Subject: Robot arm for seat durability tests

Hello,

We equip the test halls of car and seat makers. They need a floor-standing six-axis robot arm that lowers a padded dummy of an adult's back and buttocks into a front seat, twists and rubs it as a driver does, and lifts it out again. One test is 25,000 entries in three weeks, day and night. We plan on 3,000 arms a year. Most are sold bare for other handling work; about 50 leave as complete stations, with dummy and seat stand.

The arm must carry 210 kg at its tool face, dummy included. The dummy presses with up to 1,000 N, and we need the forces and moments measured in all directions. The wrist must reach at least 2.4 m from the swing axis, at any bearing round the base, and return to a point within ±0.5 mm. An operator should be able to reset the dummy's lean by 10 degrees either way without tools.

Some things are fixed. The tool face is ISO 9409-1-125-6-M10. Power is 200 V three-phase from our own cabinet, which holds the amplifiers and the stop circuit. Seats come on their own rails, 440 mm apart, and must rise 6.4 degrees toward the front, as in the car. The arm's footing on the concrete floor may take 1.4 x 1.2 m, and a complete station with its seat must stay under 2.2 tonnes.

The halls are dry and heated. No grease may reach the seat covers. The measuring cable to the dummy will wear, so it must be changeable without opening the arm.

The bare arm, without cabinet, should cost no more than 38,000 euros to make at this volume. How and where it is made is up to you.

Kind regards

## Design

**What the seat asks of the arm**

Three weeks are 1.81 million seconds, so an entry may take 73 s. Speed is easy; load and wear decide. The cases are 210 kg (2,060 N) at full reach, and 1,000 N on the dummy, taken at its hip in any direction.

**1. Reach from three links**

The shoulder stands 312 mm ahead of the swing axis J1, the lower arm is 1,075 mm long, and the wrist lies 1,280 mm out and 225 mm up from the elbow. With J2 at its forward limit of 76 degrees the wrist reaches 312 + 1,075 sin 76° + 1,300 = 2,655 mm.

**2. Springs carry the lean**

J2 alone would have to hold payload and arm. A counterweight on a 0.6 m lever would need over 1.2 t to give the 7.1 kN m wanted at 76 degrees, and would break the 2.2 t limit. Three nested coil springs in a swinging can do it instead: 33 kN on a 0.216 m lever is 7.1 kN m. Together they have 75 N/mm over a 189 mm stroke.

**3. Wrist motors behind the elbow**

Three 15 kg motors at the wrist would add 45 x 9.81 x 1.28 = 0.57 kN m to J3, and use up most of its margin. They sit behind the elbow gearbox and drive through three concentric tubes in the forearm. The price is more gears, and axes that turn each other, which the controller must cancel.

**4. Torque, axis by axis**

Needed against rated:

- J1 carries no weight. 1,000 N across the dummy's hip, 3.5 m out, takes 3.5 kN m, against 4.3. In moves, the payload alone is 210 x 2.89² = 1,750 kg m², so 4.3 kN m gives at most 2.5 rad/s². The 73 s cycle allows that.
- J2: an estimated 5.0 to 5.9 kN m after the springs, against 6.0.
- J3: the payload takes 2,060 x 1.515 = 3.1 kN m; forearm and wrist bring it to an estimated 5.3, against 6.0.
- J4 and J5: 1,000 N at the dummy's hip, 851 mm from the wrist centre, plus the 55 kg tool at the same lever, is 1.3 kN m, against 1.4.
- J6: 1,000 N at the dummy's outermost edges, at its furthest lean, is under 0.5 kN m, against 0.8.

Motor torque fits: J2 has 30 N m x 265 x 0.8 = 6.4 kN m. For the cost aim there are only two motor sizes, and J2 and J3 share one reducer size. The bought cycloidal reducers bring main bearings that carry the next link.

**5. A swing drive with a hole in it**

Cables looped round the outside would catch in a full turn, so they rise through a tube of 85 mm bore in J1's hollow reducer. The motor stands beside it. The reducer's 37:1 alone would give 0.9 kN m, so a 22/108 gear pair comes first. The pair has 0.3 mm of play at 162 mm radius; divided by 37, that is 0.14 mm at the tool. The teeth therefore need no grinding, which serves cost.

**6. A stop that lets the arm go all the way round**

A fixed 36 mm finger would meet the turret's 40 mm dog at 345 mm radius and stop the swing at 174 degrees. The finger therefore slides 47 mm either way, which gives 180 degrees and 1.5 to spare. Beyond that a steel tube folds. It has to be renewed after a runaway.

**7. Iron where the loads turn**

Turret, lower arm, elbow and wrist are ductile iron. A welded lower arm would need many fitted plates and long welds; at 3,000 a year a cored casting pays for its pattern. It is a closed box with walls of about 11 mm; the outer one grows to 22 mm at the shallow neck, which J1 twists. The forearm is grey iron, 143 mm outside and 125 inside: the payload bends the tube's root with 2.2 kN m, or 18 MPa.

**8. The dummy and what it feels**

A six-axis load cell of 7 kN and 1,400 N m sits between flange and dummy; 1,000 N at the hip gives it up to 0.59 kN m. Two side bars swing on the yoke. A screwed handle enters one of three holes 10 degrees apart, and its thread presses out the play. A plain clamp would have to hold 500 N m by friction.

**9. Keeping grease off the trim**

O-rings close the reducer, motor and main housing joints, lip seals the shafts, and a gasket the wrist's side cover. Gearbox and wrist keep separate grease.

**10. Cables as wear parts**

J1 twists about 400 mm of harness by half a turn either way, so loose fine-stranded wires and thin screened pairs pass there, not thick jacketed cables. The load cell's cable runs outside in a sliding conduit and unplugs at the turret and at the cell.

**How the pieces are made**

- Large housings: sand-cast over cores, 3 mm of stock on machined faces, then milled. Cores need openings, which also serve cables and bolts.
- Centre gears: forged, turned, hobbed, case-hardened. Pinions: the same from bar. Only seats and bores are ground.
- Drive tubes: sawn from heat-treated stock, keyed, ground at both ends.
- Sheet covers and brackets: laser-cut, folded where needed.
- Dummy and stand, about 50 a year: laser-cut plate, turned and sawn bar and slotted profile, with no more than drilling jigs. Only the body forms and pads need patterns and moulds.
- Bought: motors, reducers, mitre gears, bearings, seals, load cell, conduit clamps.

**Order of assembly and service**

1. Anchor the floor plate; bolt on the base with J1 reducer, cable tube and connector panel.
2. Fit stop, centre gear, turret and J1 motor.
3. Fit J2 reducer, lower arm and motor.
4. Close the balancer in a press. Pin it on with the arm upright, while two jack screws hold the springs.
5. Fit the elbow and J3 motor.
6. Build the wrist on the bench from the forearm outward, so that a straight driver reaches each bolt ring. Slide in the drive tubes, fit the forearm to the elbow, then the wrist motors.
7. Hang the dummy; lay cables, grease, and set zeros with pins and marks.
8. Anchor the seat stand with its seat.

For service, J1, J2, J3 and the elbow gearbox each have a grease nipple and a drain that are reached from outside.

**Check against the brief**

- 210 kg: to be tested. J2's margin is about 2%, and at full speed the reducers of J2 and J3 are rated at only 4.9 kN m, so long fast moves at full load are excluded; whether handling work needs them is still to be asked of the buyer. J2's sum has to be redone with weighed parts, and its springs or reducer enlarged if it fails. These figures hold for a load centred at the tool face: 50 mm further out uses up J2's margin at full reach, though J3 would allow about 340 mm and J5 about 400.
- 1,000 N of press: to be tested. With the full force across the hip J5 has about 6% in hand; at the pelvis's lower rear edge, 1.16 m from the wrist centre, it would be over its rating. The controller therefore allows full force only with the tool within 20 degrees of plumb, as over a seat: 1,000 x 1.16 + 540 x 0.851 x sin 20° = 1,320 N m. This limit stands in the settings that go with every station.
- Forces and moments measured in all directions: met. At the pelvis's lower rear edge, 0.91 m from the cell, 1,000 x 0.91 + 540 x 0.59 x sin 20° = 1,020 N m, against 1,400.
- Reach: met, 2,655 mm. Any bearing: met, ±180 degrees.
- ±0.5 mm: to be tested.
- 25,000 entries in three weeks: the pace is met, as half a turn of J1 takes under 5 s of the 73; life is to be tested. At the 12 kN m that J1's reducer allows as a peak, the lower arm's neck would see an estimated 150 MPa, close to its fatigue limit. J1's amplifier is therefore capped at half of that, which halves the twist and still leaves 6 kN m; starts and stops get slower. The amplifiers are in the buyer's cabinet, so the cap stands in the settings that go with every arm. The harness loops at shoulder and elbow bend tighter than usual. This stays open: they must be laid wider, or the cable maker must confirm their life at these radii.
- Lean: met, 10 degrees either way. Five holes 6 degrees apart would reach 12, but skip the 10 asked for, and leave only 5 mm between holes, against 17. The price is that there are no finer steps.
- Tool face, 200 V supply, seat rails and slope: met, with six M10 on a 125 mm circle, 200 V motors, rails 440 mm apart, and a rise of 44 mm over 395, which is 6.4 degrees.
- Footing: met, 1.2 x 1.06 m.
- Mass: met by estimate, 1,734 kg; to be weighed.
- No grease on the seat: to be tested.
- Cable change: met, as conduit and both plugs lie outside the arm.
- Cost: not costed. Before release, quotes for bought parts and castings, with machining and assembly, have to be added up against the 38,000 euros. Shared motors and reducers, unground teeth and cored castings serve it.
- A soft end stop for J3: missed. The stop has no buffer, so a full-speed runaway dents block and arm. It needs one at either end, sized for that blow: 210 kg at 1.53 m and 95 degrees a second bring 0.7 kJ, and forearm and motor add to it. The whole energy, the buffers' travel, their seats on block and arm, and the range left to J3 have to be worked out; this will cost J3 a few degrees.

**A blow still to be tamed**

The buffers for J3's end stop are not in the model that follows yet. They hold up every arm.

design.py (build123d, millimetres) builds the pieces and their assembly, and ends with product, the parts list, where each made piece names the folder of its shop programs. Its other words: bodies: what moves as one, the first standing still; joins: how the copies of a body hold; joints: a tree, each at 0 in the pose drawn; stops: copies that meet at the end of a range; loops: pins that close a linkage; couples: gears, screws, belts and cables; springs: their two ends; order: each copy with the way it comes from, and how far; show: about six seconds of the product at work; stands: false if it is held, hung or bolted down; mounted: what a wall, door or bench holds; yearly: how many are made in a year; spec: the ratings, loads, sizes and flows of such a product; drives: what moves each axis; tools: tool points with their payload; harnesses: wires and cables with their ends, holds and runs, cut to length. Part 1 of 6:

FILE: design.py
"""Six-axis seat durability test robot of the 210 kg class, with its dress pack, dummy and seat frame."""

import functools
import itertools
import math
from typing import NamedTuple

from build123d import *


ADD, CUT, KEEP = Mode.ADD, Mode.SUBTRACT, Mode.INTERSECT


# ---------------------------------------------------------------- places and features
# A side ("+X", "-Y" ...) is the way a face looks; its level is its coordinate on that axis,
# and (u, v) are the other two coordinates in the order x, y, z.


def point(axis, level, u=0, v=0):
    return Vector({"X": (level, u, v), "Y": (u, level, v), "Z": (u, v, level)}[axis[-1]])


def sign(side):
    return -1 if side[0] == "-" else 1


def way(side):
    return point(side, sign(side))


def polar(radius, angle, centre=(0, 0)):
    return centre[0] + radius * math.cos(math.radians(angle)), centre[1] + radius * math.sin(math.radians(angle))


def along(side, level, centre=(0, 0), spin=0):
    """The place of a round piece whose z looks to that side."""
    return Plane(point(side, level, *centre), point(side, 0, *polar(1, spin)), way(side)).location


def ring(count, circle, start=0, centre=(0, 0)):
    return [polar(circle / 2, start + 360 * k / count, centre) for k in range(count)]


def clusters(middles, count, step, circle):
    return [polar(circle / 2, middle + step * (k - (count - 1) / 2)) for middle in middles for k in range(count)]


def grid(us, vs):
    return [(u, v) for u in us for v in vs]


def shifted(spots, *centres):
    return [(u + a, v + b) for a, b in centres for u, v in spots]


def oblong(u0, u1, v0, v1, radius=0):
    return [(u0, v0, radius), (u1, v0, radius), (u1, v1, radius), (u0, v1, radius)]


def octagon(width, corner, radius=0):
    a, b = width / 2, width / 2 - corner
    return [(u, v, radius) for u, v in ((a, -b), (a, b), (b, a), (-b, a), (-a, b), (-a, -b), (-b, -a), (b, -a))]


PITCH = {3: 0.5, 4: 0.7, 5: 0.8, 6: 1, 8: 1.25, 10: 1.5, 12: 1.75, 16: 2, 20: 2.5, 33: 2}
CLEAR = {3: 3.4, 4: 4.5, 5: 5.5, 6: 6.6, 8: 9, 10: 11, 12: 13.5, 16: 17.5, 20: 24}
HEAD = {3: (5.5, 2.5), 4: (7, 3), 5: (8.5, 4), 6: (10, 5), 8: (13, 6), 10: (16, 8), 12: (18, 10), 16: (24, 14), 20: (30, 17)}  # ISO 4762: head, key
LEAD_IN = 0.8
STOCK = 3  # machining stock on cast faces
DRAFT = 1.5
PRESS = 0.03  # interference of ground bores
RING_FIT = 0.02  # N7 seats of small bearings
THIN_RING_FIT = 0.01  # M6 seats of thin-section bearings
JOURNAL_FIT = 0.01  # k5 journals
RACEWAY_FIT = 0.004  # h5 raceway of needles


class Holes(NamedTuple):
    """Drilled holes. With tap, d is the thread and tap its length; with spot, a spot face of that size reaches down to level from sunk above it; turn swings them about z."""

    name: str
    side: str
    level: float
    spots: list
    d: float
    depth: float
    tap: float = 0
    spot: float = 0
    sunk: float = STOCK
    turn: float = 0

    @property
    def places(self):
        return [Rot(0, 0, self.turn) * along(self.side, self.level, spot) for spot in self.spots]

    @property
    def drill(self):
        return self.d - PITCH[self.d] if self.tap else self.d

    @property
    def threads(self):
        ends = [(point(self.side, self.level, *s), point(self.side, self.level - sign(self.side) * self.tap, *s)) for s in self.spots]
        return [{"male": False, "d": self.d, "pitch": PITCH[self.d], "from": a, "to": b} for a, b in ends]


def tapped(name, side, level, spots, d, length):
    return Holes(name, side, level, spots, d, length + math.ceil(3 * PITCH[d]), length)


class Seat(NamedTuple):
    """A round milled cut whose floor lies at level; free is the diameter that is open before. A fit is finished, and has a lead-in."""

    name: str
    side: str
    level: float
    height: float
    d: float
    free: float = 0
    centre: tuple = (0, 0)
    fit: bool = False
    spigot: float = 0


class Flat(NamedTuple):
    """A milled pad; box is (u0, u1, v0, v1)."""

    name: str
    side: str
    level: float
    box: tuple
    height: float = STOCK


class BackFace(NamedTuple):
    """A face behind a flange, cut from that side by a side cutter of diameter d that runs round a path (radius), or along a span of angles; on a path under its own radius it comes in through the bore."""

    name: str
    side: str
    level: float
    d: float
    path: float
    span: tuple = ()
    width: float = 5
    centre: tuple = (0, 0)


class Key(NamedTuple):
    """A round-ended key to DIN 6885 on a shaft of diameter d, with its middle at z."""

    width: float
    length: float
    d: float
    z: float

    @property
    def floor(self):
        return self.d / 2 - {5: 3, 6: 3.5}[self.width]


class Turned(NamedTuple):
    """A turned body: from start along z, steps of (diameter, end) outside and inside; its edges are chamfered."""

    start: float
    outside: list
    inside: list = ()
    edge: float = 0.5

    def line(self, inner=False):
        steps, out = (self.inside, -1) if inner else (self.outside, 1)
        points, z = [], self.start
        for k, (d, end) in enumerate(steps):
            r, cut = d / 2, d / 2 - out * self.edge
            first, last = k == 0 or out * (d - steps[k - 1][0]) > 0.1, k == len(steps) - 1 or out * (d - steps[k + 1][0]) > 0.1
            points += [(cut, z), (r, z + self.edge)] if first else [(r, z)]
            points += [(r, end - self.edge), (cut, end)] if last else [(r, end)]
            z = end
        return points or [(0, self.start), (0, self.end)]

    @property
    def end(self):
        return self.outside[-1][1]

    @property
    def corners(self):
        return self.line() + self.line(True)[::-1]


class Spur(NamedTuple):
    """A spur gear: its blank, the band of z that has teeth, and a keyway (width, distance from the axis, z0, z1)."""

    module: float
    teeth: int
    blank: Turned
    band: tuple
    keyway: tuple = ()


class Plate(NamedTuple):
    """Flat sheet on z = 0 with holes (d, spots) and windows (corners)."""

    thick: float
    corners: list
    holes: list = ()
    windows: list = ()


class Strip(NamedTuple):
    """Folded sheet that starts along x on z = 0: flat legs, the angles between them, and holes (leg, distance along it, y, d)."""

    thick: float
    width: float
    legs: list
    angles: list
    holes: list


# ---------------------------------------------------------------- skeleton and pose
FLOOR_T = 25
MOUNT = 2 * FLOOR_T  # the base's mounting face, over floor plate and foot pads
SHOULDER = (-312, 670)
ARM_LENGTH = 1075
FOREARM_RISE = 225
FOREARM_LENGTH = 1280
FLANGE_REACH = 235
SWING, LEAN, ELBOW_BEND, ROLL, WRIST_BEND, TOOL_SPIN = -45, 50, 44, -13, -108, -35
LIMITS = {"J1": (-180, 180), "J2": (-60, 76), "J3": (-66, 170), "J4": (-360, 360), "J5": (-125, 125), "J6": (-360, 360)}  # J3 against the lower arm
POSE = dict(zip(LIMITS, (SWING, LEAN, ELBOW_BEND, ROLL, WRIST_BEND, TOOL_SPIN + 180)))  # the tool is bolted on so that its conduit is unwound at J6's zero
# With dummy and conduit on, an axis has its whole range only after others have gone to these angles: the dummy lifted clear, the conduit unwound.
FIRST = {"J1": {"J2": 0, "J3": 0}, "J2": {}, "J3": {"J2": -20, "J5": 0}, "J4": {"J5": -18, "J6": 8}, "J5": {"J4": -70, "J6": 85}, "J6": {"J4": 0, "J5": -40}}

# ---------------------------------------------------------------- motors (mounting face on z = 0, shaft toward -z)
class Motor(NamedTuple):
    square: float
    corner: float
    flange: float
    length: float
    cap: float
    circle: float
    screw: float
    pilot: float
    shaft: float
    reach: float
    key: tuple  # width, top from the axis
    draw_bolt: float
    power: tuple  # socket mouths (side, level, (u, v))
    encoder: tuple
    plug: tuple  # the power plug, its socket's diameter, and its standard pins for U, V, W, earth, brake + and brake -
    wire: float  # mm2
    amps: float  # at rated torque


MAIN_MOTOR = Motor(174, 50, 20, 262, 52, 200, 12, 130, 35, 70, (10, 20.5), 12, ("+X", 105, (0, 225)), ("+X", 74, (0, 288)), ("M40 6", 40, ("U", "V", "W", "PE", "+", "-")), 10, 36)
WRIST_MOTOR = Motor(130, 40, 16, 160, 48, 145, 8, 110, 24, 40, (8, 15), 8, ("+Z", 156, (82, 0)), ("+Z", 204, (52, -36)), ("M23 6", 27, (1, 2, 6, "PE", 4, 5)), 2.5, 12)
PILOT_DEPTH = 10
CORD = 3.1  # of all O-rings
GROOVE = (2.5, 4)  # depth and width: 19% squeeze, 75% fill
FACE_SEALS = {"J2": 170, "J3": 130, "J4": 130, "J5": 162, "Round cover": 190}  # in the reducers' faces
DOWEL, DIAMOND_HEAD = (10, 24), 6
ZERO_PIN = 6  # a setting pin passes two reamed holes at the zero of J1, J2 and J3; the wrist axes have two marks each


def dowel_holes(side, level, spots):
    return Holes("dowel", side, level, spots, DOWEL[0], DOWEL[1] / 2 + 1)


def zero_mark(side, level, spot):
    return Holes("zero mark", side, level, [spot], 3, 2)


# ---------------------------------------------------------------- floor plate and base (front toward -x)
ANCHORS = grid((-540, 560), (-480, -380, 380, 480))
FLOOR_PLATE = Plate(FLOOR_T, oblong(-590, 610, -530, 530, 10), [(25, ANCHORS)])
FOOT_CENTRE, FOOT_SPREAD = 255, 30  # hole pattern
FOOT_PAD = Plate(FLOOR_T, oblong(-90, 90, -90, 90, 8))
FOOT_TAPS = Holes("base bolts", "+Z", FLOOR_T, [(FOOT_SPREAD, -FOOT_SPREAD), (-FOOT_SPREAD, FOOT_SPREAD)], 20, FLOOR_T + 8, FLOOR_T + 5)
FOOT_CORNERS = grid((-FOOT_CENTRE, FOOT_CENTRE), (-FOOT_CENTRE, FOOT_CENTRE))
BASE_HALF, BASE_ARM, BASE_BACK, BASE_WALL, FOOT_T, BASE_SHOULDER, BASE_TOP, BASE_DRUM = 320, 185, 440, 17, 34, 185, 211, 540
J1_FACE, J1_CEILING, J1_CARRIER, J1_BORE = 205, 178, 400, 100
BASE_FEET = Holes("foot holes", "+Z", FOOT_T, [(x + k * math.copysign(FOOT_SPREAD, x), y - k * math.copysign(FOOT_SPREAD, y)) for x, y in FOOT_CORNERS for k in (1, -1)], CLEAR[20], FOOT_T + 4, spot=38)
BASE_TOOLING = Holes("tooling holes", "+Z", BASE_SHOULDER, grid([-272], (-142, 142)) + grid([244], (-156, 156)) + grid((-142, 142), (-272, 272)), 8.5, BASE_WALL + 4)
J1_CARRIER_HOLES = Holes("J1 carrier bolts", "-Z", J1_CEILING, ring(12, 330, 15), CLEAR[16], 32)
TUBE_TAPS = tapped("cable tube screws", "-Z", J1_CEILING, ring(4, 120, 45), 6, 14)
J1_DOWEL = dowel_holes("+Z", J1_FACE, [(165, 0)])
J1_ZERO = Holes("zero pin", "+Z", BASE_TOP, [polar(258, 30)], ZERO_PIN, 12)
# Grease goes in at the deck, down through the gears and the reducer, and out at the side of the base
J1_DRAIN_AT, J1_DRAIN_Z, DRAIN_SEAL = (188, 45), 195, 15  # radius and bearing
J1_OUTLET = Holes("grease outlet", "+Z", J1_FACE - GROOVE[0], [polar(*J1_DRAIN_AT)], 8, 13, spot=17, sunk=GROOVE[0])
J1_DRAIN = Holes("grease drain", "+X", 272, [(0, J1_DRAIN_Z)], 10, 83, 12, turn=J1_DRAIN_AT[1])
BASE_LIFT_TAPS = [Holes("fork bracket taps", side, sign(side) * (BASE_HALF - 9), grid((-65, 65), (58, 96)), 12, BASE_WALL + 8, BASE_WALL + 5) for side in ("-X", "-Y", "+Y")]
PANEL_Z, PANEL_HALF = 106, 172
PANEL_SPOTS = grid((10 - PANEL_HALF, PANEL_HALF - 10), (-48, 48))
PANEL_TAPS = tapped("panel screws", "+X", BASE_BACK, [(y, PANEL_Z + z) for y, z in PANEL_SPOTS], 6, 12)
BASE_TIE_AT = (60, -215)
TIE_SPOTS = [(12, -15), (12, 15)]
BASE_TIE_TAPS = Holes("tie bracket screws", "-Z", BASE_SHOULDER - 35, [(BASE_TIE_AT[0] + y, BASE_TIE_AT[1] - 24) for _, y in TIE_SPOTS], 6, 15, 12)
EARTH_TAP = Holes("earth screw", "-Z", BASE_TIE_TAPS.level + 1, [(250, -135)], 6, 15, 12, spot=16)
EARTH_LUG_T, LOCK_WASHER = 1, Plate(0.7, [(0, 0, 5.5)], [(6.4, [(0, 0)])])  # DIN 6798 A, pressed flat on the earth wire's ring lug
# The turret's dog takes the slide along in its block, so J1 has a half turn either way. 1.5 degrees further on a crush tube meets the block's end.
# It folds at 80 kN over 50, which with the slide's friction takes 5 kJ; a runaway with 210 kg brings 4.4. The tube is then renewed
J1_STOP_AT, J1_STOP_Z, STOP_TRAVEL = (345, 0), 190, 47
STOP_SLIDE, STOP_FINGER, STOP_NECK = (60, 80, 60), (40, 36, 120), 84  # the neck, as long as the slide and as wide as the finger, runs in the block's slot
CRUSH_D, CRUSH_WALL, CRUSH_LENGTH, CRUSH_SEAT, CRUSH_Z = 48, 3, 80, 8, 30
CRUSH_TUBE = Turned(0, [(CRUSH_D, CRUSH_LENGTH)], [(CRUSH_D - 2 * CRUSH_WALL, CRUSH_LENGTH)], 0.5)
STOP_END, STOP_CEILING = STOP_TRAVEL + STOP_SLIDE[1] / 2 + CRUSH_LENGTH - CRUSH_SEAT, STOP_SLIDE[2] + 1
STOP_FLANGE, STOP_HOOD, STOP_ROOM = (70, STOP_END + 20), (48, STOP_CEILING + 18), 35  # half width and half length; half width and height; half width
J1_STOP_HOLES = Holes("screws", "+Z", 20, grid((-58, 58), (-150, -50, 50, 150)), CLEAR[12], 24, spot=19)
J1_STOP_TAPS = tapped("stop block screws", "+Z", J1_STOP_Z, shifted(J1_STOP_HOLES.spots, J1_STOP_AT), 12, 21)
J1_STOP_PAD = Flat("stop pad", "+Z", J1_STOP_Z, (J1_STOP_AT[0] - STOP_FLANGE[0] - 3, J1_STOP_AT[0] + STOP_FLANGE[0] + 5, -BASE_ARM - 8, BASE_ARM + 8))
STOP_BLOCK_CUTS = [
    Flat("sole", "-Z", 0, (-STOP_FLANGE[0] - 5, STOP_FLANGE[0] + 5, -STOP_FLANGE[1] - 5, STOP_FLANGE[1] + 5)),
    *[Flat("end face", "-Z", STOP_CEILING - STOCK, (-STOP_ROOM, STOP_ROOM, *ends), STOP_CEILING - STOCK) for ends in ((-STOP_END, 24 - STOP_END), (STOP_END - 24, STOP_END))],
    Flat("ceiling", "-Z", STOP_CEILING, (2 - STOP_ROOM, STOP_ROOM - 2, -STOP_END, STOP_END)),
    Flat("slot", "+Z", STOP_CEILING - 1, (-STOP_FINGER[0] / 2 - 0.25, STOP_FINGER[0] / 2 + 0.25, 14 - STOP_END, STOP_END - 14), STOP_HOOD[1] - STOP_CEILING + 1),
]
STOP_SLIDE_CUTS = [
    *[Flat("shoulder", "+Z", STOP_SLIDE[2], (*sorted(side * (STOP_FINGER[0] / 2 + x) for x in (0, 24)), -54, 54), STOP_FINGER[2] - STOP_SLIDE[2]) for side in (1, -1)],
    *[Flat("finger", "+Z", STOP_NECK, (-34, 34, *sorted(side * (STOP_FINGER[1] / 2 + y) for y in (0, 28))), STOP_FINGER[2] - STOP_NECK) for side in (1, -1)],
    *[Seat("tube seat", side, sign(side) * (STOP_SLIDE[1] / 2 - CRUSH_SEAT), CRUSH_SEAT, CRUSH_D - 0.05, 0, (0, CRUSH_Z), True) for side in ("+Y", "-Y")],
]
BASE_CUTS = [
    Seat("bolting ring", "-Z", J1_CEILING, STOCK, 376, 284),
    Seat("cable tube face", "-Z", J1_CEILING, STOCK, 156, 90),
    Seat("top face", "+Z", BASE_TOP, STOCK, BASE_DRUM + 10, 380),
    Seat("J1 carrier seat", "+Z", J1_FACE, BASE_TOP - J1_FACE, J1_CARRIER, 90, fit=True),
]
BASE_SOLES = [Flat("foot", "-Z", 0, (x - 80, x + 80, y - 80, y + 80)) for x, y in FOOT_CORNERS]
PANEL_SOCKETS, SENSOR_SOCKET = {"power": (-94, 0), "wrist": (-42, 0), "signal": (10, 0)}, (-134, 0)
SOCKET_SPOTS = grid((-17, 17), (-44, 44))
INSERTS = {"power": (3, 3, 7), "wrist": (4, 6, 4), "signal": (3, 17, 2.5)}  # columns, rows and size of the contacts' cavities
BATTERY_AT, BATTERY_LEAD = (98, 0), 51
BATTERY_SPOTS = grid((-40, 40), (-40, 40))
BOARD_SPOTS = grid((-26, 26), (-26, 26))
BOARD_SIZE, BOARD_T, BOARD_STAND = 62, 1.6, 10
PANEL_WINDOWS = [oblong(u - 18, u + 18, -36, 36, 3) for u, _ in PANEL_SOCKETS.values()] + [oblong(BATTERY_LEAD - 9, BATTERY_LEAD + 9, -12, 12, 3)]
PANEL = Plate(4, oblong(-PANEL_HALF, PANEL_HALF, -60, 60, 8), [(CLEAR[6], PANEL_SPOTS), (16.2, [SENSOR_SOCKET])], PANEL_WINDOWS)
SOCKET_TAPS = Holes("socket screws", "+Z", PANEL.thick, shifted(SOCKET_SPOTS, *PANEL_SOCKETS.values()) + shifted(BATTERY_SPOTS, BATTERY_AT), 4, 9, 7)
BOARD_TAPS = Holes("board spacers", "+Z", PANEL.thick, shifted(BOARD_SPOTS, BATTERY_AT), 3, 8, 6)

# ---------------------------------------------------------------- J1 drive (turret frame)
J1_FLANGE, J1_SPIGOT, DISC_Z, J1_TOP = 500, 440, 275, 285
J1_MODULE, J1_TEETH = 3, (108, 22)
J1_MOTOR_AT = (0, J1_MODULE * sum(J1_TEETH) / 2)
J1_MOTOR_Z, J1_GEAR_Z, CHAMBER_TOP, DECK = 510, 300, 332, 375
BEARINGS = {
    "6824": (120, 150, 16), "6013": (65, 100, 18), "6011": (55, 90, 18), "6010": (50, 80, 16), "6007": (35, 62, 14),
    "6006": (30, 55, 13), "6204": (20, 47, 14), "6304": (20, 52, 15), "6903": (17, 30, 7), "6002": (15, 32, 9),
}
J1_INPUT_D, J1_GEAR_PILOT = 186, 5  # the gear's recess is ground with its journal, and centres it on the reducer's input
J1_GEAR = Spur(J1_MODULE, J1_TEETH[0], Turned(-J1_GEAR_PILOT, [(240, 5), (330, 27), (128, 32), (120 + JOURNAL_FIT, 48)], [(J1_INPUT_D, 0), (102, 48)], 1), (5, 27))
J1_GEAR_HOLES = Holes("input gear screws", "+Z", 16, ring(6, 168, 30), CLEAR[8], 18, spot=15, sunk=11)
J1_PINION_BEARING = 92  # from the motor's face; with it the tooth force of 970 N bends the motor's shaft by only 20 N m
J1_PINION = Spur(J1_MODULE, J1_TEETH[1], Turned(12, [(54, J1_PINION_BEARING), (55 + JOURNAL_FIT, 110), (58, 182), (72, 213)], [(35, 70), (14, 199), (21, 213)], 0.4), (182, 213), (10, 20.8, 12, 64))
J1_TOWER_RIB = (J1_MOTOR_Z - 111, J1_MOTOR_Z - 89)
CABLE_TUBE = Turned(-8, [(138, 0), (J1_BORE - 0.15, 56), (95, DECK - J1_CEILING)], [(85, DECK - J1_CEILING)], 1.5)
TUBE_SEAL_Z = 46
EDGE_BUSH = Turned(-12, [(85, 0), (94, 5)], [(80, 5)], 1)
TUBE_HOLES = Holes("screw holes", "-Z", -8, TUBE_TAPS.spots, CLEAR[6], 10)
J1_SEAL = (95, 120, 12)  # bore, outside, width
J1_SEAL_Z = 350

# ---------------------------------------------------------------- J2 and J3 reducers (case face on z = 0, output toward +z)
CASE_FLANGE, CASE_PILOT, CASE_BODY, CASE_T, CASE_DEEP, CARRIER, OUTPUT, MOTOR_BACK = 340, 296, 284, 26, 85, 270, 36, 120
CASE_HOLES = Holes("case bolts", "+Z", 13, ring(16, 317, 11.25), CLEAR[12], 14, spot=19, sunk=13)
J2_POCKETS, J3_POCKETS = (60, 180, 300), (30, 150, 270)
J2_RATIO, J3_RATIO, J1_RATIO, J4_RATIO, J5_RATIO, J6_RATIO = 265, 251, 37, 85, 101, 101  # J2 and J3 reach their speeds at 3975 rpm

# ---------------------------------------------------------------- turret
DISC_D, DISC_T, DRUM_D, CHAMBER_D = 554, 25, 440, 380
J2_FACE, J2_RING = -24, 450
WALL_Y = (20, 56)
BALANCER_Y, PIVOT, PIVOT_SPAN, CHEEK_T = -150, (270, SHOULDER[1]), 420, 40
CHEEK_Y = BALANCER_Y - PIVOT_SPAN / 2
TURRET_WALL = [(-200, 345), (-430, 378, 15), (-545, 425, 15), (-548, 530, 200), (-510, 750, 80), (-400, 868, 80), (-80, 850, 40), (0, 795, 150), (210, 795, 25), (335, 705, 40), (335, 625, 40), (195, 345)]
TURRET_CHEEK = [(-105, 345, 10), (-105, 480, 15), (-55, 540, 30), (388, 790, 60), (198, 345, 10)]
CHEEK_PADS = [(-55, -20, 372, 450), (162, 200, 385, 464), (40, 120, 490, 540), (132, 208, 480, 570)]
OVER_FINGER = J1_STOP_Z + STOP_FINGER[2] + 8  # all of the turret but its dog passes over the J1 stop's finger
CHEEK_POINTER = [(86, 350), (86, OVER_FINGER + 16), (78, OVER_FINGER + 10), (78, OVER_FINGER, 3), (112, OVER_FINGER, 3), (116, 350)]
DECK_T = 29
DECK_PLAN = [(-105, CHEEK_Y + 20), (196, CHEEK_Y + 20), (196, 40), (-60, 200), (-330, 165, 40), (-420, 90, 30), (-420, -45, 30), (-190, -150, 80), (-175, -260, 30), (-105, -290)]
HAUNCH_R, HAUNCH_BOX = (270, 385), (-200, 220, CHEEK_Y, -70)  # under the deck, from the drum to the cheek: it keeps the balancer's pivots in line
PIVOT_PAD = (245, 312, 690, 730)
TRUNNION, BUSH_FLANGE = 164, 2.5
THRUST_BOSS, THRUST_CUTTER = 62, (38, 14)  # the cutter's diameter and path
FORK_HALF = TRUNNION + BUSH_FLANGE + 0.5
PIVOT_BORE = PIVOT_SPAN / 2 - FORK_HALF + STOCK + 1
CHEEK_TAPS = tapped("equipment taps", "-Y", CHEEK_Y - 3, [(182, 448), (60, 515), (100, 515)], 10, 18)
CHEEK_CLIP_TAPS = tapped("cable clip taps", "-Y", CHEEK_Y, grid([38], (445, 465)), 8, 14)
TURRET_HOLDER = tapped("conduit holder", "-Y", CHEEK_Y - 3, [(-37, 420), (180, 410)], 12, 22)
TURRET_GUARD_TAPS = tapped("guard screws", "-Y", CHEEK_Y, [(-89, 465), (-89, 415)], 6, 14)
DISC_SPOTS = [(x, y) for x, y in ring(24, 476, 7.5) if not (5 if x > 0 else -40) < y < 65 and not (y > 0 and abs(x) < 110)]
DISC_HOLES = Holes("J1 case bolts", "+Z", DISC_Z + DISC_T, DISC_SPOTS, CLEAR[12], DISC_T + 4)
DISC_SEATS = [BackFace("bolt seats", "-Z", DISC_HOLES.level, 125, 290.5, span) for span in ((127.5, 157.5), (202.5, 412.5))]
J1_MOTOR_TAPS = tapped("J1 motor screws", "+Z", J1_MOTOR_Z, ring(4, MAIN_MOTOR.circle, 45, J1_MOTOR_AT), 12, 20)
J2_CASE_TAPS = tapped("J2 case bolts", "-Y", J2_FACE, shifted(CASE_HOLES.spots, SHOULDER), 12, 26)
J2_RING_TAPS = tapped("optional stop taps", "-Y", J2_FACE, ring(24, 405, 7.5, SHOULDER), 10, 18)
J2_MOTOR_TAPS = tapped("J2 motor screws", "+Y", J2_FACE + MOTOR_BACK, ring(4, MAIN_MOTOR.circle, 45, SHOULDER), 12, 18)
PIN_D, PIN_CAP, PIN_SPOTS = 40, 96, ring(6, 74)
BUFFER, BUFFER_R, BUFFER_AT = (50, 62), 262, {33: -1, 216: 1}  # angle, and the way the arm pushes it
BUFFER_TAPS = Holes("buffer bolts", "-Y", WALL_Y[0], [polar(BUFFER_R, a, SHOULDER) for a in BUFFER_AT], 16, 38, 34)
ABUTMENT = (52, 44, 30)  # width, length and ramp of the cast block behind each J2 buffer; the bolt only keeps the buffer in place
MOTOR_GUARD_TAPS = tapped("guard screws", "+Y", WALL_Y[1], grid((10, 60), [772]), 6, 14)
MOTOR_GUARD = Plate(3, oblong(-12, 82, 756, 880, 4), [(CLEAR[6], MOTOR_GUARD_TAPS.spots)])
J2_ZERO_AT = (0, 215)
TURRET_ZEROS = [J1_ZERO._replace(side="-Z", level=DISC_Z, depth=DISC_T + 4), Holes("zero pin", "-Y", J2_FACE, shifted([J2_ZERO_AT], SHOULDER), ZERO_PIN, 32)]
DECK_TIES = [((-75, -150), 160), ((92, 108), -25)]  # tie brackets on the deck: where, and the way their foot points
DECK_SOCKET = ((160, -262), 180)  # the conduit and its cable are a wear part, and unplug at this bracket
DOG_T, DOG_ROOT, DOG_Z = 40, 80, (DISC_Z + 3, OVER_FINGER)  # the J1 stop dog is a rib from the drum, which flares into the deck above the stop's finger
# The shoulder stands on a cored box foot, and on the drum's wall carried up as a buttress to the J1 motor's tower: under 100 MPa at J1's peak torque
SHOULDER_FOOT, FOOT_FILLET = (-400, -115, -18, 74), 16  # x and y
FOOT_ROOMS, FOOT_ROOM_Y = [(-380, -216, 640), (-184, -135, 610)], (5, 52)  # from x to x, and up to z
FOOT_CORE_SPOTS, ARCH_CORE_SPOT = grid((-345, -275), [420]), (28, 400)
BUTTRESS_TOP = [(-130, DECK), (-42, DECK, 30), (-10, 470), (40, 640), (88, 640), (88, 585, 150), (160, 470, 80), (230, 470)]  # (y, z)
TURRET_INLET = tapped("grease inlet", "+Z", DECK, [(120, -90)], 10, 14)._replace(depth=46)
J2_DRAIN = Holes("grease drain", "+Y", J2_FACE + MOTOR_BACK, [polar(115, 250, SHOULDER)], 12, 32, 19)
J2_INLET = Holes("grease inlet", "+Y", J2_FACE + MOTOR_BACK, [polar(112, 90, SHOULDER)], 10, 32, 14)
TURRET_TOOLING = [Holes("tooling holes", "+Z", DECK, [(-80, -300), (170, -300), (-300, 135)], 8.5, 52), Holes("tooling holes", "+Y", WALL_Y[1], [(-528, 440), (-440, 465), (-35, 808), (170, 750), (228, 756)], 8.5, 40)]
TURRET_CUTS = [
    Seat("J1 case face", "-Z", DISC_Z, STOCK, DISC_D + 10, 420),
    Seat("J1 case seat", "-Z", J1_TOP + 1, J1_TOP + 1 - DISC_Z, J1_SPIGOT, CHAMBER_D - 4, fit=True),
    Seat("bearing boss", "-Z", CHAMBER_TOP, STOCK, 196, 90),
    Seat("centre gear bearing seat", "-Z", CHAMBER_TOP + 16, 16, BEARINGS["6824"][1], J1_BORE - 4, fit=True),  # the ring slides in as the turret comes down
    Seat("inner ring relief", "-Z", J1_SEAL_Z, 2, 140, J1_BORE - 4),
    Seat("oil seal seat", "-Z", J1_SEAL_Z + J1_SEAL[2], J1_SEAL[2], J1_SEAL[1], J1_BORE - 4, fit=True),
    Seat("J1 motor face", "+Z", J1_MOTOR_Z, STOCK, 250, 116, J1_MOTOR_AT),
    Seat("J1 motor pilot", "+Z", J1_MOTOR_Z - 12, 12, MAIN_MOTOR.pilot, 120, J1_MOTOR_AT, True),
    Seat("pinion bearing seat", "+Z", J1_TOWER_RIB[0] - 1, J1_TOWER_RIB[1] - J1_TOWER_RIB[0] + 1, BEARINGS["6011"][1], 80, J1_MOTOR_AT, True),
    Seat("J2 ring face", "-Y", J2_FACE, STOCK, J2_RING + 8, 284, SHOULDER),
    Seat("J2 case pilot", "-Y", J2_FACE + 16, 16, CASE_PILOT, 286, SHOULDER, True),
    Seat("outer pivot face", "-Y", CHEEK_Y, STOCK, 112, 0, PIVOT),
    Seat("outer pivot bore", "-Y", CHEEK_Y + PIVOT_BORE, PIVOT_BORE, PIN_D, 0, PIVOT, True),
    Seat("J2 motor face", "+Y", J2_FACE + MOTOR_BACK, STOCK, 270, 116, SHOULDER),
    Seat("J2 motor pilot", "+Y", J2_FACE + MOTOR_BACK - 12, 12, MAIN_MOTOR.pilot, 120, SHOULDER, True),
    Seat("inner pivot face", "+Y", CHEEK_Y + PIVOT_SPAN, STOCK, 124, 0, PIVOT),
    Seat("inner pivot bore", "+Y", CHEEK_Y + PIVOT_SPAN - PIVOT_BORE, PIVOT_BORE, PIN_D, 0, PIVOT, True),
    *[BackFace("thrust face", side, BALANCER_Y + sign(side) * FORK_HALF, *THRUST_CUTTER, centre=PIVOT) for side in ("-Y", "+Y")],
]
PIVOT_TAPS = [tapped("pivot pin screws", side, y, shifted(PIN_SPOTS, PIVOT), 6, 14) for side, y in (("-Y", CHEEK_Y), ("+Y", CHEEK_Y + PIVOT_SPAN))]
DECK_TIE_TAPS = tapped("tie bracket screws", "+Z", DECK, [polar(y, turn + 90, polar(24, turn, at)) for at, turn in (*DECK_TIES, DECK_SOCKET) for _, y in TIE_SPOTS], 6, 12)
TURRET_HOLES = [J1_MOTOR_TAPS, J2_CASE_TAPS, J2_RING_TAPS, J2_MOTOR_TAPS, J2_DRAIN, J2_INLET, *PIVOT_TAPS, CHEEK_TAPS, CHEEK_CLIP_TAPS, TURRET_HOLDER, TURRET_GUARD_TAPS]
TURRET_JIG_HOLES = [BUFFER_TAPS, DECK_TIE_TAPS, TURRET_INLET, MOTOR_GUARD_TAPS]

# ---------------------------------------------------------------- lower arm (J2 at the origin, J3 up z, back toward +x)
ARM_FACE, ARM_EDGE, ARM_WALL = -250, 14, 11
J3_AT, J3_FACE = (0, ARM_LENGTH), -144
J2_OUT, J3_OUT = J2_FACE - OUTPUT, J3_FACE - OUTPUT
ROD_PIN_AT = (216, -15)
ARM_OUTLINE = [(0, 0, 190), (222, -112, -40), (*ROD_PIN_AT, 56), (355, 345, -300), (445, 715, -400), (*J3_AT, 166), (1310, 700, 1500)]  # circles that the edge runs round
ARM_INNER_SIDE = [(-72, -260), (-72, 200, 500), (-178, 720, 700), (-178, 1300)]  # (y, z)
ARM_ROOM = [
    (-172, 78, 8), (-105, 157, 30), (-20, 186, 30), (88, 170, 12), (56, 245, 100), (39, 330, 100), (29, 715, 100),
    (48, 860, 100), (80, 932, 8), (0, 914, 30), (-70, 928, 30), (-154, 1005, 8), (-163, 880, 100), (-175, 700, 100),
]
ARM_INNER_EDGE, ARM_ROOM_EDGE = 28, 12
ARM_BEAD, ARM_NECK_Z = 22, (600, 720)  # J1 twists the shallow neck to and fro, so there the outer wall grows as thick as the bead round the trough
J2_FLOOR, J2_RIB_TOP, J3_FLOOR = -110, -200, -215
CHANNEL_X, CHANNEL_W = -70, 84
CHANNEL_FOOT, CHANNEL_HEAD = (190, 25), (865, 40)
CHANNEL = [(CHANNEL_X + side * CHANNEL_W / 2, *end) for side, end in ((-1, CHANNEL_FOOT), (1, CHANNEL_FOOT), (1, CHANNEL_HEAD), (-1, CHANNEL_HEAD))]
CHANNEL_FLOOR = [(-225, 150), (-192, 320, 300), (-192, 600, 300), (-218, 772, 200), (-254, 905)]  # (y, z); it closes the arm's box against J1's torque, and runs out past the upper clamp
CHANNEL_BACK = [(-215, 150), (-175, 320, 300), (-175, 560, 300), (-210, 790, 200), (-210, 905)]  # the floor's other side: it is thicker where core holes pierce it
ARM_CORE_HOLES = [(CHANNEL_X + 18, 217, 18), (CHANNEL_X, 320, 32), (CHANNEL_X, 520, 32), (CHANNEL_X, 826, 20)]
ARM_COVER_Z, ARM_CLAMP_Z = 457, (232, 800)
ARM_COVER_SPOTS = grid((-60, 60), (-105, 105))
ARM_COVER = Plate(3, oblong(-74, 74, -133, 133, 12), [(CLEAR[6], ARM_COVER_SPOTS)])
ARM_BOSSES = [(52, 865), (30, 610), (36, 347), (-170, 620), (-170, 350)]
ARM_HOLDER_TAPS = tapped("conduit holders", "-Y", ARM_FACE - 5, [(-166, 196), (-160, 850)], 12, 22)
STOP_LUGS, STOP_LUG_D, STOP_RIB_Y = [polar(260, a) for a in (106, 127)], 52, -8  # the ends of the rib that meets the J2 buffers, 3 degrees past the range; 100 kN gives 165 MPa in its root fillet
J2_BOLTS = Holes("J2 carrier bolts", "-Y", J2_FLOOR, clusters(J2_POCKETS, 7, 11.5, 242) + clusters(J2_POCKETS, 2, 16, 190), CLEAR[12], J2_OUT - J2_FLOOR + 2, spot=21)
J3_BOLTS = Holes("J3 carrier bolts", "-Y", J3_FLOOR, shifted(clusters(J3_POCKETS, 6, 13, 236), J3_AT), CLEAR[10], J3_OUT - J3_FLOOR + 2, spot=19)
J3_INNER_BOLTS = Holes("J3 inner carrier bolts", "-Y", J3_FLOOR, shifted(clusters(J3_POCKETS, 2, 21, 180), J3_AT), CLEAR[16], J3_OUT - J3_FLOOR + 2, spot=26)
CARRIER_DOWELS = {"J2": polar(105, 88), "J3": polar(92, 60)}
ARM_DOWELS = [dowel_holes("+Y", J2_OUT, [CARRIER_DOWELS["J2"]]), dowel_holes("+Y", J3_OUT, shifted([CARRIER_DOWELS["J3"]], J3_AT))._replace(depth=J3_OUT - J3_FLOOR + 4)]
J3_ZERO_AT = (0, -190)
ARM_ZEROS = [Holes("zero pin", "+Y", -74, [J2_ZERO_AT], ZERO_PIN, 20), Holes("zero pin", "+Y", ARM_INNER_SIDE[-1][0], shifted([J3_ZERO_AT], J3_AT), ZERO_PIN, 16)]
EYE_D, EYE_W, EYE_SHANK = 76, 50, 76  # the shank is 50 across flats
CLEVIS_HALF = EYE_W / 2 + BUSH_FLANGE + 1  # the eye floats on its pin, and lines up with the balancer
CLAMP_SPOTS = grid((-56, 56), (-13, 13))
ARM_TOOLING = [Holes("tooling holes", "+Y", y, shifted(spots, (CHANNEL_X, 0)), 8.5, ARM_WALL + 10) for y, spots in ((-74, [(24, 215)]), (-95, grid((-24, 24), [320])), (-178, grid((-12, 12), [826])))]
ARM_CUTS = [
    Seat("rod pin face", "-Y", ARM_FACE - 5, STOCK, 116, 0, ROD_PIN_AT),
    Seat("rod pin bore", "-Y", BALANCER_Y - 24, BALANCER_Y - 19 - ARM_FACE, PIN_D, 30, ROD_PIN_AT, True),
    Seat("J2 boss face", "+Y", J2_OUT + 8, STOCK, 320, 150),
    Seat("J2 carrier seat", "+Y", J2_OUT, 8, CARRIER, 150, fit=True),
    Seat("J3 boss face", "+Y", J3_OUT + 8, STOCK, 310, 0, J3_AT),
    Seat("J3 carrier seat", "+Y", J3_OUT, 8, CARRIER, 0, J3_AT, True),
    Seat("inner rod pin bore", "+Y", BALANCER_Y + 24, ARM_INNER_SIDE[0][0] - BALANCER_Y - 24, PIN_D, 30, ROD_PIN_AT, True),
    *[BackFace("thrust face", side, BALANCER_Y + sign(side) * CLEVIS_HALF, *THRUST_CUTTER, centre=ROD_PIN_AT) for side in ("-Y", "+Y")],
]
ARM_HOLES = [
    J2_BOLTS, J3_BOLTS, J3_INNER_BOLTS, ARM_HOLDER_TAPS,
    tapped("rod pin screws", "-Y", ARM_FACE - 5, shifted(PIN_SPOTS, ROD_PIN_AT), 6, 14),
    Holes("cover and clamp screws", "-Y", ARM_FACE, shifted(ARM_COVER_SPOTS, (CHANNEL_X, ARM_COVER_Z)) + shifted(CLAMP_SPOTS, *grid([CHANNEL_X], ARM_CLAMP_Z)), 6, 17, 14),
    Holes("spare clamp taps", "-Y", ARM_FACE, shifted(grid((-56, 56), (283, 728, 756)), (CHANNEL_X, 0)), 6, 17, 14),
    tapped("head taps", "-Y", ARM_FACE, [polar(160, a + 60) for a in J2_POCKETS[:2]], 8, 14),
]
ARM_BOSS_TAPS = tapped("equipment taps", "-Y", ARM_FACE - 5, ARM_BOSSES, 10, 18)

# ---------------------------------------------------------------- balancer (pivot at the origin, rod toward +z)
CAN_D, CAN_BORE, CAN_BACK, CAN_FRONT, CAN_SQUARE = 296, 266, -241, 250, 298
CAN_SPOTS = [(a * u, b * v) for a, b in grid((1, -1), (1, -1)) for u, v in ((130, 92), (92, 130))]
CAN_TAPS = tapped("front plate bolts", "+Z", CAN_FRONT, CAN_SPOTS, 12, 26)
CAN_COVER_SPOTS = ring(4, 124, 45)
CAN_COVER_TAPS = tapped("rear cover screws", "-Z", CAN_BACK, CAN_COVER_SPOTS, 6, 12)
JACK_TAPS = Holes("jack screws", "-Z", CAN_BACK, ring(2, 124, 90), 12, 28, 25)  # two screws push the spring seat on while the rod is pinned
CAN_EYE_TAP = tapped("eye bolt", "+X", CAN_D / 2 + 8, [(0, -205)], 10, 14)
BUSH = Turned(-BUSH_FLANGE, [(THRUST_BOSS, 0), (48, 24)], [(PIN_D + 0.05, 24)])
CAN_CUTS = [
    Seat("front face", "+Z", CAN_FRONT, 6, 400, 256),
    Seat("front plate seat", "+Z", CAN_FRONT - 10, 10, CAN_BORE + 6, CAN_BORE - 4, fit=True),
    Seat("rear face", "-Z", CAN_BACK, 5, 170, 80),
    *[Seat("trunnion face", side, sign(side) * TRUNNION, 5, 104) for side in ("+Y", "-Y")],
    *[Seat("trunnion bush seat", side, sign(side) * (TRUNNION - 25), 25, 48, fit=True) for side in ("+Y", "-Y")],
]
LID_T, LID_SEAT, LID_BOSS = 30, 6, 100
WIPER = (40, 48, 4)
GUIDE = Turned(-134, [(56, 0), (92, 6)], [(40.06, 6 - WIPER[2]), (WIPER[1], 6)], 0.5)  # the weight of seat and springs bears on its ends with 1.3 MPa
GUIDE_GROOVES = [(43, -8, -2), (43, -120, -114)]  # the nipple fills the first, and the rod carries grease on to the second
GUIDE_NIPPLE, GUIDE_FEED = Holes("grease nipple", "+Z", GUIDE.end, [(36, 0)], 10, 12, 9), Holes("grease hole", "+X", GUIDE.outside[0][0] / 2, [(0, -5)], 4, 9)
GUIDE_HOLES = Holes("screw holes", "+Z", GUIDE.end, clusters((90, 270), 2, 60, 76), CLEAR[6], 10)
LID_HOLES = Holes("bolt holes", "+Z", LID_T - 10, CAN_SPOTS, CLEAR[12], LID_T - 4, spot=20, sunk=11)
LID_CUTS = [
    Seat("spigot end", "-Z", -8, STOCK, 290),
    Seat("flange face and spigot", "-Z", 0, 8, 400, fit=True, spigot=CAN_BORE + 5.9),
    Seat("outer spring seat", "-Z", LID_SEAT, LID_SEAT + 8, 261, spigot=LID_BOSS),
    Seat("middle spring seat", "-Z", LID_SEAT + 4, 4, 205, spigot=LID_BOSS),
    Seat("inner spring seat", "-Z", LID_SEAT + 8, 4, 159, spigot=LID_BOSS),
    Seat("guide face", "+Z", LID_T, STOCK, 116),
    Seat("guide seat", "+Z", -12, LID_T + 12, 56, fit=True),
    Seat("grease pocket", "+Z", LID_T - 9, 9, 20, 0, (33, 0)),
]
GUIDE_TAPS = tapped("guide screws", "+Z", LID_T, GUIDE_HOLES.spots, 6, 14)
CAN_COVER = Plate(3, [(0, 0, 75)], [(CLEAR[6], CAN_COVER_SPOTS), (CLEAR[12], JACK_TAPS.spots)])
EYE_CUTS = [*[Seat("side face", side, sign(side) * EYE_W / 2, STOCK, 170) for side in ("+Y", "-Y")], Seat("bush seat", "+Y", -EYE_W / 2 - 4, EYE_W + 4, 48, fit=True), Seat("shoulder face", "-Z", -EYE_SHANK, STOCK, 80)]
EYE_TAP = Holes("rod thread M33 x 2", "-Z", 4 - EYE_SHANK, [(0, 0)], 33, 42, 37, spot=34, sunk=4)
ROD = Turned(-530, [(33, -475), (40, -EYE_SHANK), (33, -38)], edge=1)  # from the eye's centre
ROD_HEXAGON = (17, 14)  # a socket in each end, by which the rod is held against the nut and against the eye
ROD_SOCKETS = [Holes("hexagon socket", side, z, [(0, 0)], ROD_HEXAGON[0] - 0.5, ROD_HEXAGON[1] + 4) for side, z in (("-Z", ROD.start), ("+Z", ROD.end))]
EYE_LOCK, EYE_LOCK_SCREW = Holes("lock screw", "+Y", EYE_W / 2, [(0, -52)], 6, 14, 11), 8
SPRING_SEAT = Turned(-75, [(254, -61), (207, -57), (161, -53), (123, -40), (110, 25)], [(78, 0), (33.5, 25)], 1)  # from the nut's face; a 50 socket enters its bore
SEAT_Z = ROD.outside[0][1] - SPRING_SEAT.end
# The springs have 75 N/mm together. They pull 18.5 kN with the lower arm upright, and 33 kN at 710 MPa at J2's forward limit, 44 short of solid, as EN 13906 asks; the buffer is met 33 short of it.
# That is 1790, 3470, 5050 and 7080 N m at 20, 35, 50 and 76 degrees.
SPRINGS = {"Outer spring": (24, 258, 7), "Middle spring": (19, 202, 9.5), "Inner spring": (15, 156, 12.5)}  # wire, outside, coils; they are shot-peened, their ends are ground, and the middle one is wound left-hand
SPRING_FREE = 698
TRUNNION_PIN = Turned(-10, [(PIN_CAP, 0), (PIN_D - 0.02, 69)], edge=1)
ROD_PIN = Turned(-10, [(PIN_CAP, 0), (PIN_D - 0.02, 178)], edge=1)
PIN_HOLES = Holes("screw holes", "-Z", -3.5, PIN_SPOTS, CLEAR[6], 5, spot=11, sunk=6.5)

# ---------------------------------------------------------------- elbow housing (J3 at the origin, forearm toward -x)
J3_RING, FOREARM_AT, FOREARM_PILOT = 400, (0, FOREARM_RISE), 170
GEARBOX_X = (-350, -190)
WRIST_MODULE = 2.5
WRIST_STAGES = {"J4": (60, 34, 38, -276), "J5": (48, 32, 115, -242), "J6": (42, 38, -37, -216)}  # gear, pinion, the motor's bearing from +y, the gear's back
WRIST_MOTOR_AT = {j: polar(WRIST_MODULE * (g + p) / 2, angle, FOREARM_AT) for j, (g, p, angle, _) in WRIST_STAGES.items()}
WRIST_MOTOR_SPIN = {"J4": 0, "J5": -90, "J6": 0}
GEARBOX = [(-116, 95, 30), (152, 95, 20), (164, 230, 60), (164, 390, 40), (-116, 390, 20)]
GEARBOX_ROOM = [(-105, 106, 70), (140, 106, 50), (153, 230, 60), (153, 379, 60), (-105, 379, 50)]
JUNCTION_BOX = [(-320, 100), (-320, -105, 12), (-196, -148, 12), (-172, -140, 8), (-172, 78, 8), (-200, 100)]
JUNCTION_Y, JUNCTION_Z = (-100, 96), -10
# Two webs and a gusset carry the gearbox on the J3 drum, at 70 MPa under 12 kN m from J1 or J3
ELBOW_WEB, ELBOW_WEBS_Y = [(-195, 243), (-195, -140, 10), (-90, -140), (0, 150), (0, 164), (-70, 164, 100), (-187, 228, 25), (-187, 243)], ((-116, -90), (-60, -32))
ELBOW_GUSSET, ELBOW_GUSSET_Z = [(-190, -50), (-80, -50), (-80, -25), (-124, -25, 25), (-174, 84), (-190, 84)], (72, 93)  # (x, y)
JUNCTION_SPOTS = grid((-76, 76), (-66, 66))
JUNCTION_SOCKET = (-40, -45)
SIGNAL_SOCKET = Turned(-14, [(16, PANEL.thick), (22, 8), (15, 19)])
GROMMET_AT, GROMMET_HOLE, JUNCTION_WALL = (-240, 40), 36, 9
JUNCTION_PLATE = Plate(PANEL.thick, oblong(-86, 86, -76, 76, 6), [(CLEAR[6], JUNCTION_SPOTS), (16.2, [JUNCTION_SOCKET])])
DRESS_Z = 393
DRESS_SPOTS = grid((-310, -220), (-65, 45))
ELBOW_GUARD_Z, ELBOW_GUARD_X = 214, -15
ELBOW_LUGS = [polar(214, a) for a in (38, 116, 240)]
# The J3 stop block is the first thing to meet the lower arm, at either end, and a foot ties it to the ring; (radius, angle, corner)
J3_STOP, J3_STOP_TOP = [(222, 123, 6), (310, 131, 6), (310, 141, 6), (225, 143, 6)], -200
J3_STOP_FOOT = [(185, 114, 6), (325, 129, 20), (325, 143.5, 20), (185, 151, 6)]
ELBOW_TOOLING = Holes("tooling holes", "-Y", J3_FACE + 2, [*ELBOW_LUGS, polar(232, -36)], 8.5, 54)
ELBOW_CUTS = [
    Seat("J3 ring face", "-Y", J3_FACE, STOCK, J3_RING + 8, 284),
    Seat("J3 case pilot", "-Y", J3_FACE + 16, 16, CASE_PILOT, 286, fit=True),
    Seat("J3 motor face", "+Y", J3_FACE + MOTOR_BACK, STOCK, 270, 116),
    Seat("J3 motor pilot", "+Y", J3_FACE + MOTOR_BACK - 12, 12, MAIN_MOTOR.pilot, 120, fit=True),
    Seat("forearm face", "-X", GEARBOX_X[0], STOCK, 264, 156, FOREARM_AT),
    Seat("forearm pilot", "-X", GEARBOX_X[0] + 14, 14, FOREARM_PILOT, 160, FOREARM_AT, True),
    Seat("J6 gear bearing seat", "-X", -198.8, 9.2, BEARINGS["6002"][1], 0, FOREARM_AT, True),  # a sliding fit; its floor keeps the stack of centre gears together, with 0.2 of float
    Seat("inner ring relief", "-X", -197, 2, 26, 0, FOREARM_AT),
    *[Seat(f"{j} motor pilot", "+X", GEARBOX_X[1] - 19, 19, WRIST_MOTOR.pilot, 100, at, True) for j, at in WRIST_MOTOR_AT.items()],
]
ELBOW_MOTOR_FACES = [Flat("wrist motor face", "+X", GEARBOX_X[1], box) for box in ((-120, 170, 244, 396), (9, 170, 94, 264))]
WRIST_MOTOR_TAPS = Holes("wrist motor screws", "+X", GEARBOX_X[1], shifted(ring(4, WRIST_MOTOR.circle, 45), *WRIST_MOTOR_AT.values()), 8, 14, 11)
FOREARM_SPOTS, FOREARM_SEAL_Z = ring(12, 220, 15), -6

J3_DRAIN = J2_DRAIN._replace(level=J3_FACE + MOTOR_BACK, spots=[polar(112, 270)])
J3_INLET = J2_INLET._replace(level=J3_FACE + MOTOR_BACK, spots=[polar(112, 180)])
GEARBOX_DRAINS = Holes("gearbox drain and vent", "+Y", 164, [(-270, 260), (-270, 330)], 12, 24, 19)
GEARBOX_INLET = Holes("gearbox grease inlet", "+Z", 390, [(-270, 100)], 10, 20, 15)
GEARBOX_PLUGS = Holes("gearbox level plugs", "-Y", GEARBOX[0][0], grid((-300, -258), [222]), 10, 18, 14)
RING_TAPS = tapped("optional stop taps", "-Y", J3_FACE, ring(24, 370, 7.5), 10, 16)
RING_PLATE_TAPS = RING_TAPS._replace(spots=RING_TAPS.spots[6:8])
RING_PLATE = Plate(3, [polar(r, a) + (3,) for r, a in ((177, 93), (202, 93), (202, 117), (177, 117))], [(CLEAR[10], RING_PLATE_TAPS.spots)])
ELBOW_HOLES = [
    tapped("J3 case bolts", "-Y", J3_FACE, CASE_HOLES.spots, 12, 26),
    RING_TAPS,
    tapped("J3 motor screws", "+Y", J3_FACE + MOTOR_BACK, ring(4, MAIN_MOTOR.circle, 45), 12, 18),
    tapped("forearm bolts", "-X", GEARBOX_X[0], shifted(FOREARM_SPOTS, FOREARM_AT), 12, 21),
    WRIST_MOTOR_TAPS, J3_DRAIN, J3_INLET,
]
ELBOW_JIG_HOLES = [
    Holes("junction plate screws", "-X", JUNCTION_BOX[0][0], shifted(JUNCTION_SPOTS, (0, JUNCTION_Z)), 6, 15, 12),
    tapped("dress pack screws", "+Z", DRESS_Z, DRESS_SPOTS, 10, 15),
    tapped("guard screws", "+Z", ELBOW_GUARD_Z, grid((ELBOW_GUARD_X - 30, ELBOW_GUARD_X + 15), [-130]), 6, 12),
    GEARBOX_DRAINS, GEARBOX_INLET, GEARBOX_PLUGS,
]
ELBOW_ZERO = Holes("zero pin", "-Y", J3_FACE, [J3_ZERO_AT], ZERO_PIN, 32)

# ---------------------------------------------------------------- forearm (its flange on z = 0, wrist toward +z) and drive shafts
TUBE_LENGTH, TUBE_D, TUBE_BORE, BELL_D, FOREARM_FLANGE = 558, 143, 125, 258, 250
FOREARM_HOLES = Holes("forearm bolts", "+Z", 22, FOREARM_SPOTS, CLEAR[12], 26)


class WristReducer(NamedTuple):
    """Case face on z = 0, output toward +z."""

    flange: float
    thick: float
    pilot: float
    body: float
    high: float
    carrier: float
    output: float
    bore: float
    case_holes: Holes
    carrier_spots: list
    thread: float


CARRIER_GAP = 0.5
J4_REDUCER = WristReducer(256, 16, 200, 214, 70, 190, 78, 66, Holes("case bolts", "+Z", 16, ring(16, 234, 11.25), CLEAR[10], 17), clusters((0, 95, 180, 265), 5, 13, 166), 10)
J6_REDUCER = WristReducer(216, 14, 160, 178, 43, 156, 45, 21, Holes("case bolts", "+Z", 14, clusters((0, 180), 5, 30, 196), CLEAR[8], 15), ring(12, 104, 15), 8)
J5_REDUCER = WristReducer(250, 14, 196, 196, 38, 170, 44, 46, Holes("case bolts", "-Z", -5.5, ring(12, 228), CLEAR[8], 6.5, spot=14, sunk=8.5), clusters((100, 180, 260), 6, 12, 143), 8)
J5_COVER_HOLES = Holes("cover screws", "-Z", -J5_REDUCER.thick, ring(12, 228, 15), CLEAR[8], J5_REDUCER.thick + 1)
J5_CARRIER_HOLES = Holes("carrier bolts", "-Z", CARRIER_GAP, J5_REDUCER.carrier_spots, CLEAR[8], J5_REDUCER.output)  # they go in from the round cover's side
J5_WINDOW = (143, 16, 52, 220)  # circle, width, start and sweep of the slot in the case's back through which they are set
SHAFT_SEALS = {"J4": (65, 85, 10), "J5": (50, 65, 8), "J6": (30, 42, 7)}  # on the centre gears' hubs, and a second J4 seal behind its reducer
FOREARM_NECK, FOREARM_WEB, GEARBOX_SEAL_Z = 76, (510, 528), 8
FOREARM_CUTS = [
    Seat("spigot end", "-Z", -12, 5, 190, 60),
    Seat("flange face and spigot", "-Z", 0, 12, 262, fit=True, spigot=FOREARM_PILOT - 0.25),
    Seat("J4 gear bearing seat", "-Z", 6, 18, BEARINGS["6013"][1], FOREARM_NECK - 6, fit=True),
    Seat("inner ring relief", "-Z", GEARBOX_SEAL_Z, 2, 92, FOREARM_NECK - 6),
    Seat("gearbox seal seat", "-Z", GEARBOX_SEAL_Z + SHAFT_SEALS["J4"][2], SHAFT_SEALS["J4"][2], SHAFT_SEALS["J4"][1], FOREARM_NECK - 6, fit=True),
    BackFace("O-ring groove", "-Z", FOREARM_SEAL_Z - GROOVE[1] / 2, 50, FOREARM_PILOT / 2 - GROOVE[0] + 25, width=GROOVE[1]),
    BackFace("bolt seats", "-Z", FOREARM_HOLES.level, 80, 139),
    Seat("J4 case face", "+Z", TUBE_LENGTH, 6, 270, 170),
    Seat("J4 case pilot", "+Z", TUBE_LENGTH - 12, 12, J4_REDUCER.pilot, 176, fit=True),
    Seat("reducer seal seat", "+Z", FOREARM_WEB[1] - SHAFT_SEALS["J4"][2], SHAFT_SEALS["J4"][2], SHAFT_SEALS["J4"][1], FOREARM_NECK - 6, fit=True),
]
J4_CASE_TAPS = tapped("J4 case bolts", "+Z", TUBE_LENGTH, J4_REDUCER.case_holes.spots, 10, 18)
J4_FACE = GEARBOX_X[0] - TUBE_LENGTH
FOREARM_PORTS = [Holes("J4 grease port", side, sign(side) * (BELL_D / 2 + boss), [(0, 539)], 10, 42 + boss, 12) for side, boss in (("+X", 10), ("-X", 0))]
SHAFT_SEAT, SHAFT_KEY, KEY_INSET, HUB_KEYWAY = 50, (6, 40), 24, 2.8


class Shaft(NamedTuple):
    """A tube from its back end toward the wrist, ground and keyed at both ends. It is pressed home in its centre gear, which carries the bearings."""

    back: float
    front: float
    d: float
    bore: float
    play: float = 0

    @property
    def length(self):
        return self.back - self.front

    @property
    def keys(self):
        return [Key(*SHAFT_KEY, self.d, z) for z in (KEY_INSET, self.length - KEY_INSET)]

    def keyway(self, start, end):
        return SHAFT_KEY[0], self.d / 2 + HUB_KEYWAY, start, end


# The sliding keys of J5 and J6 bear 12 and 15 MPa at rated torque, 29 and 38 at peak. The J6 tube runs at 2560 rpm, and would whirl at 3500.
SHAFTS = {
    "J4": Shaft(-322, J4_FACE - 4, 53, 42),
    "J5": Shaft(-269, 236 - FOREARM_LENGTH, 35, 25, 0.02),
    "J6": Shaft(-220, 186 - FOREARM_LENGTH, 19, 10, 0.02),
}
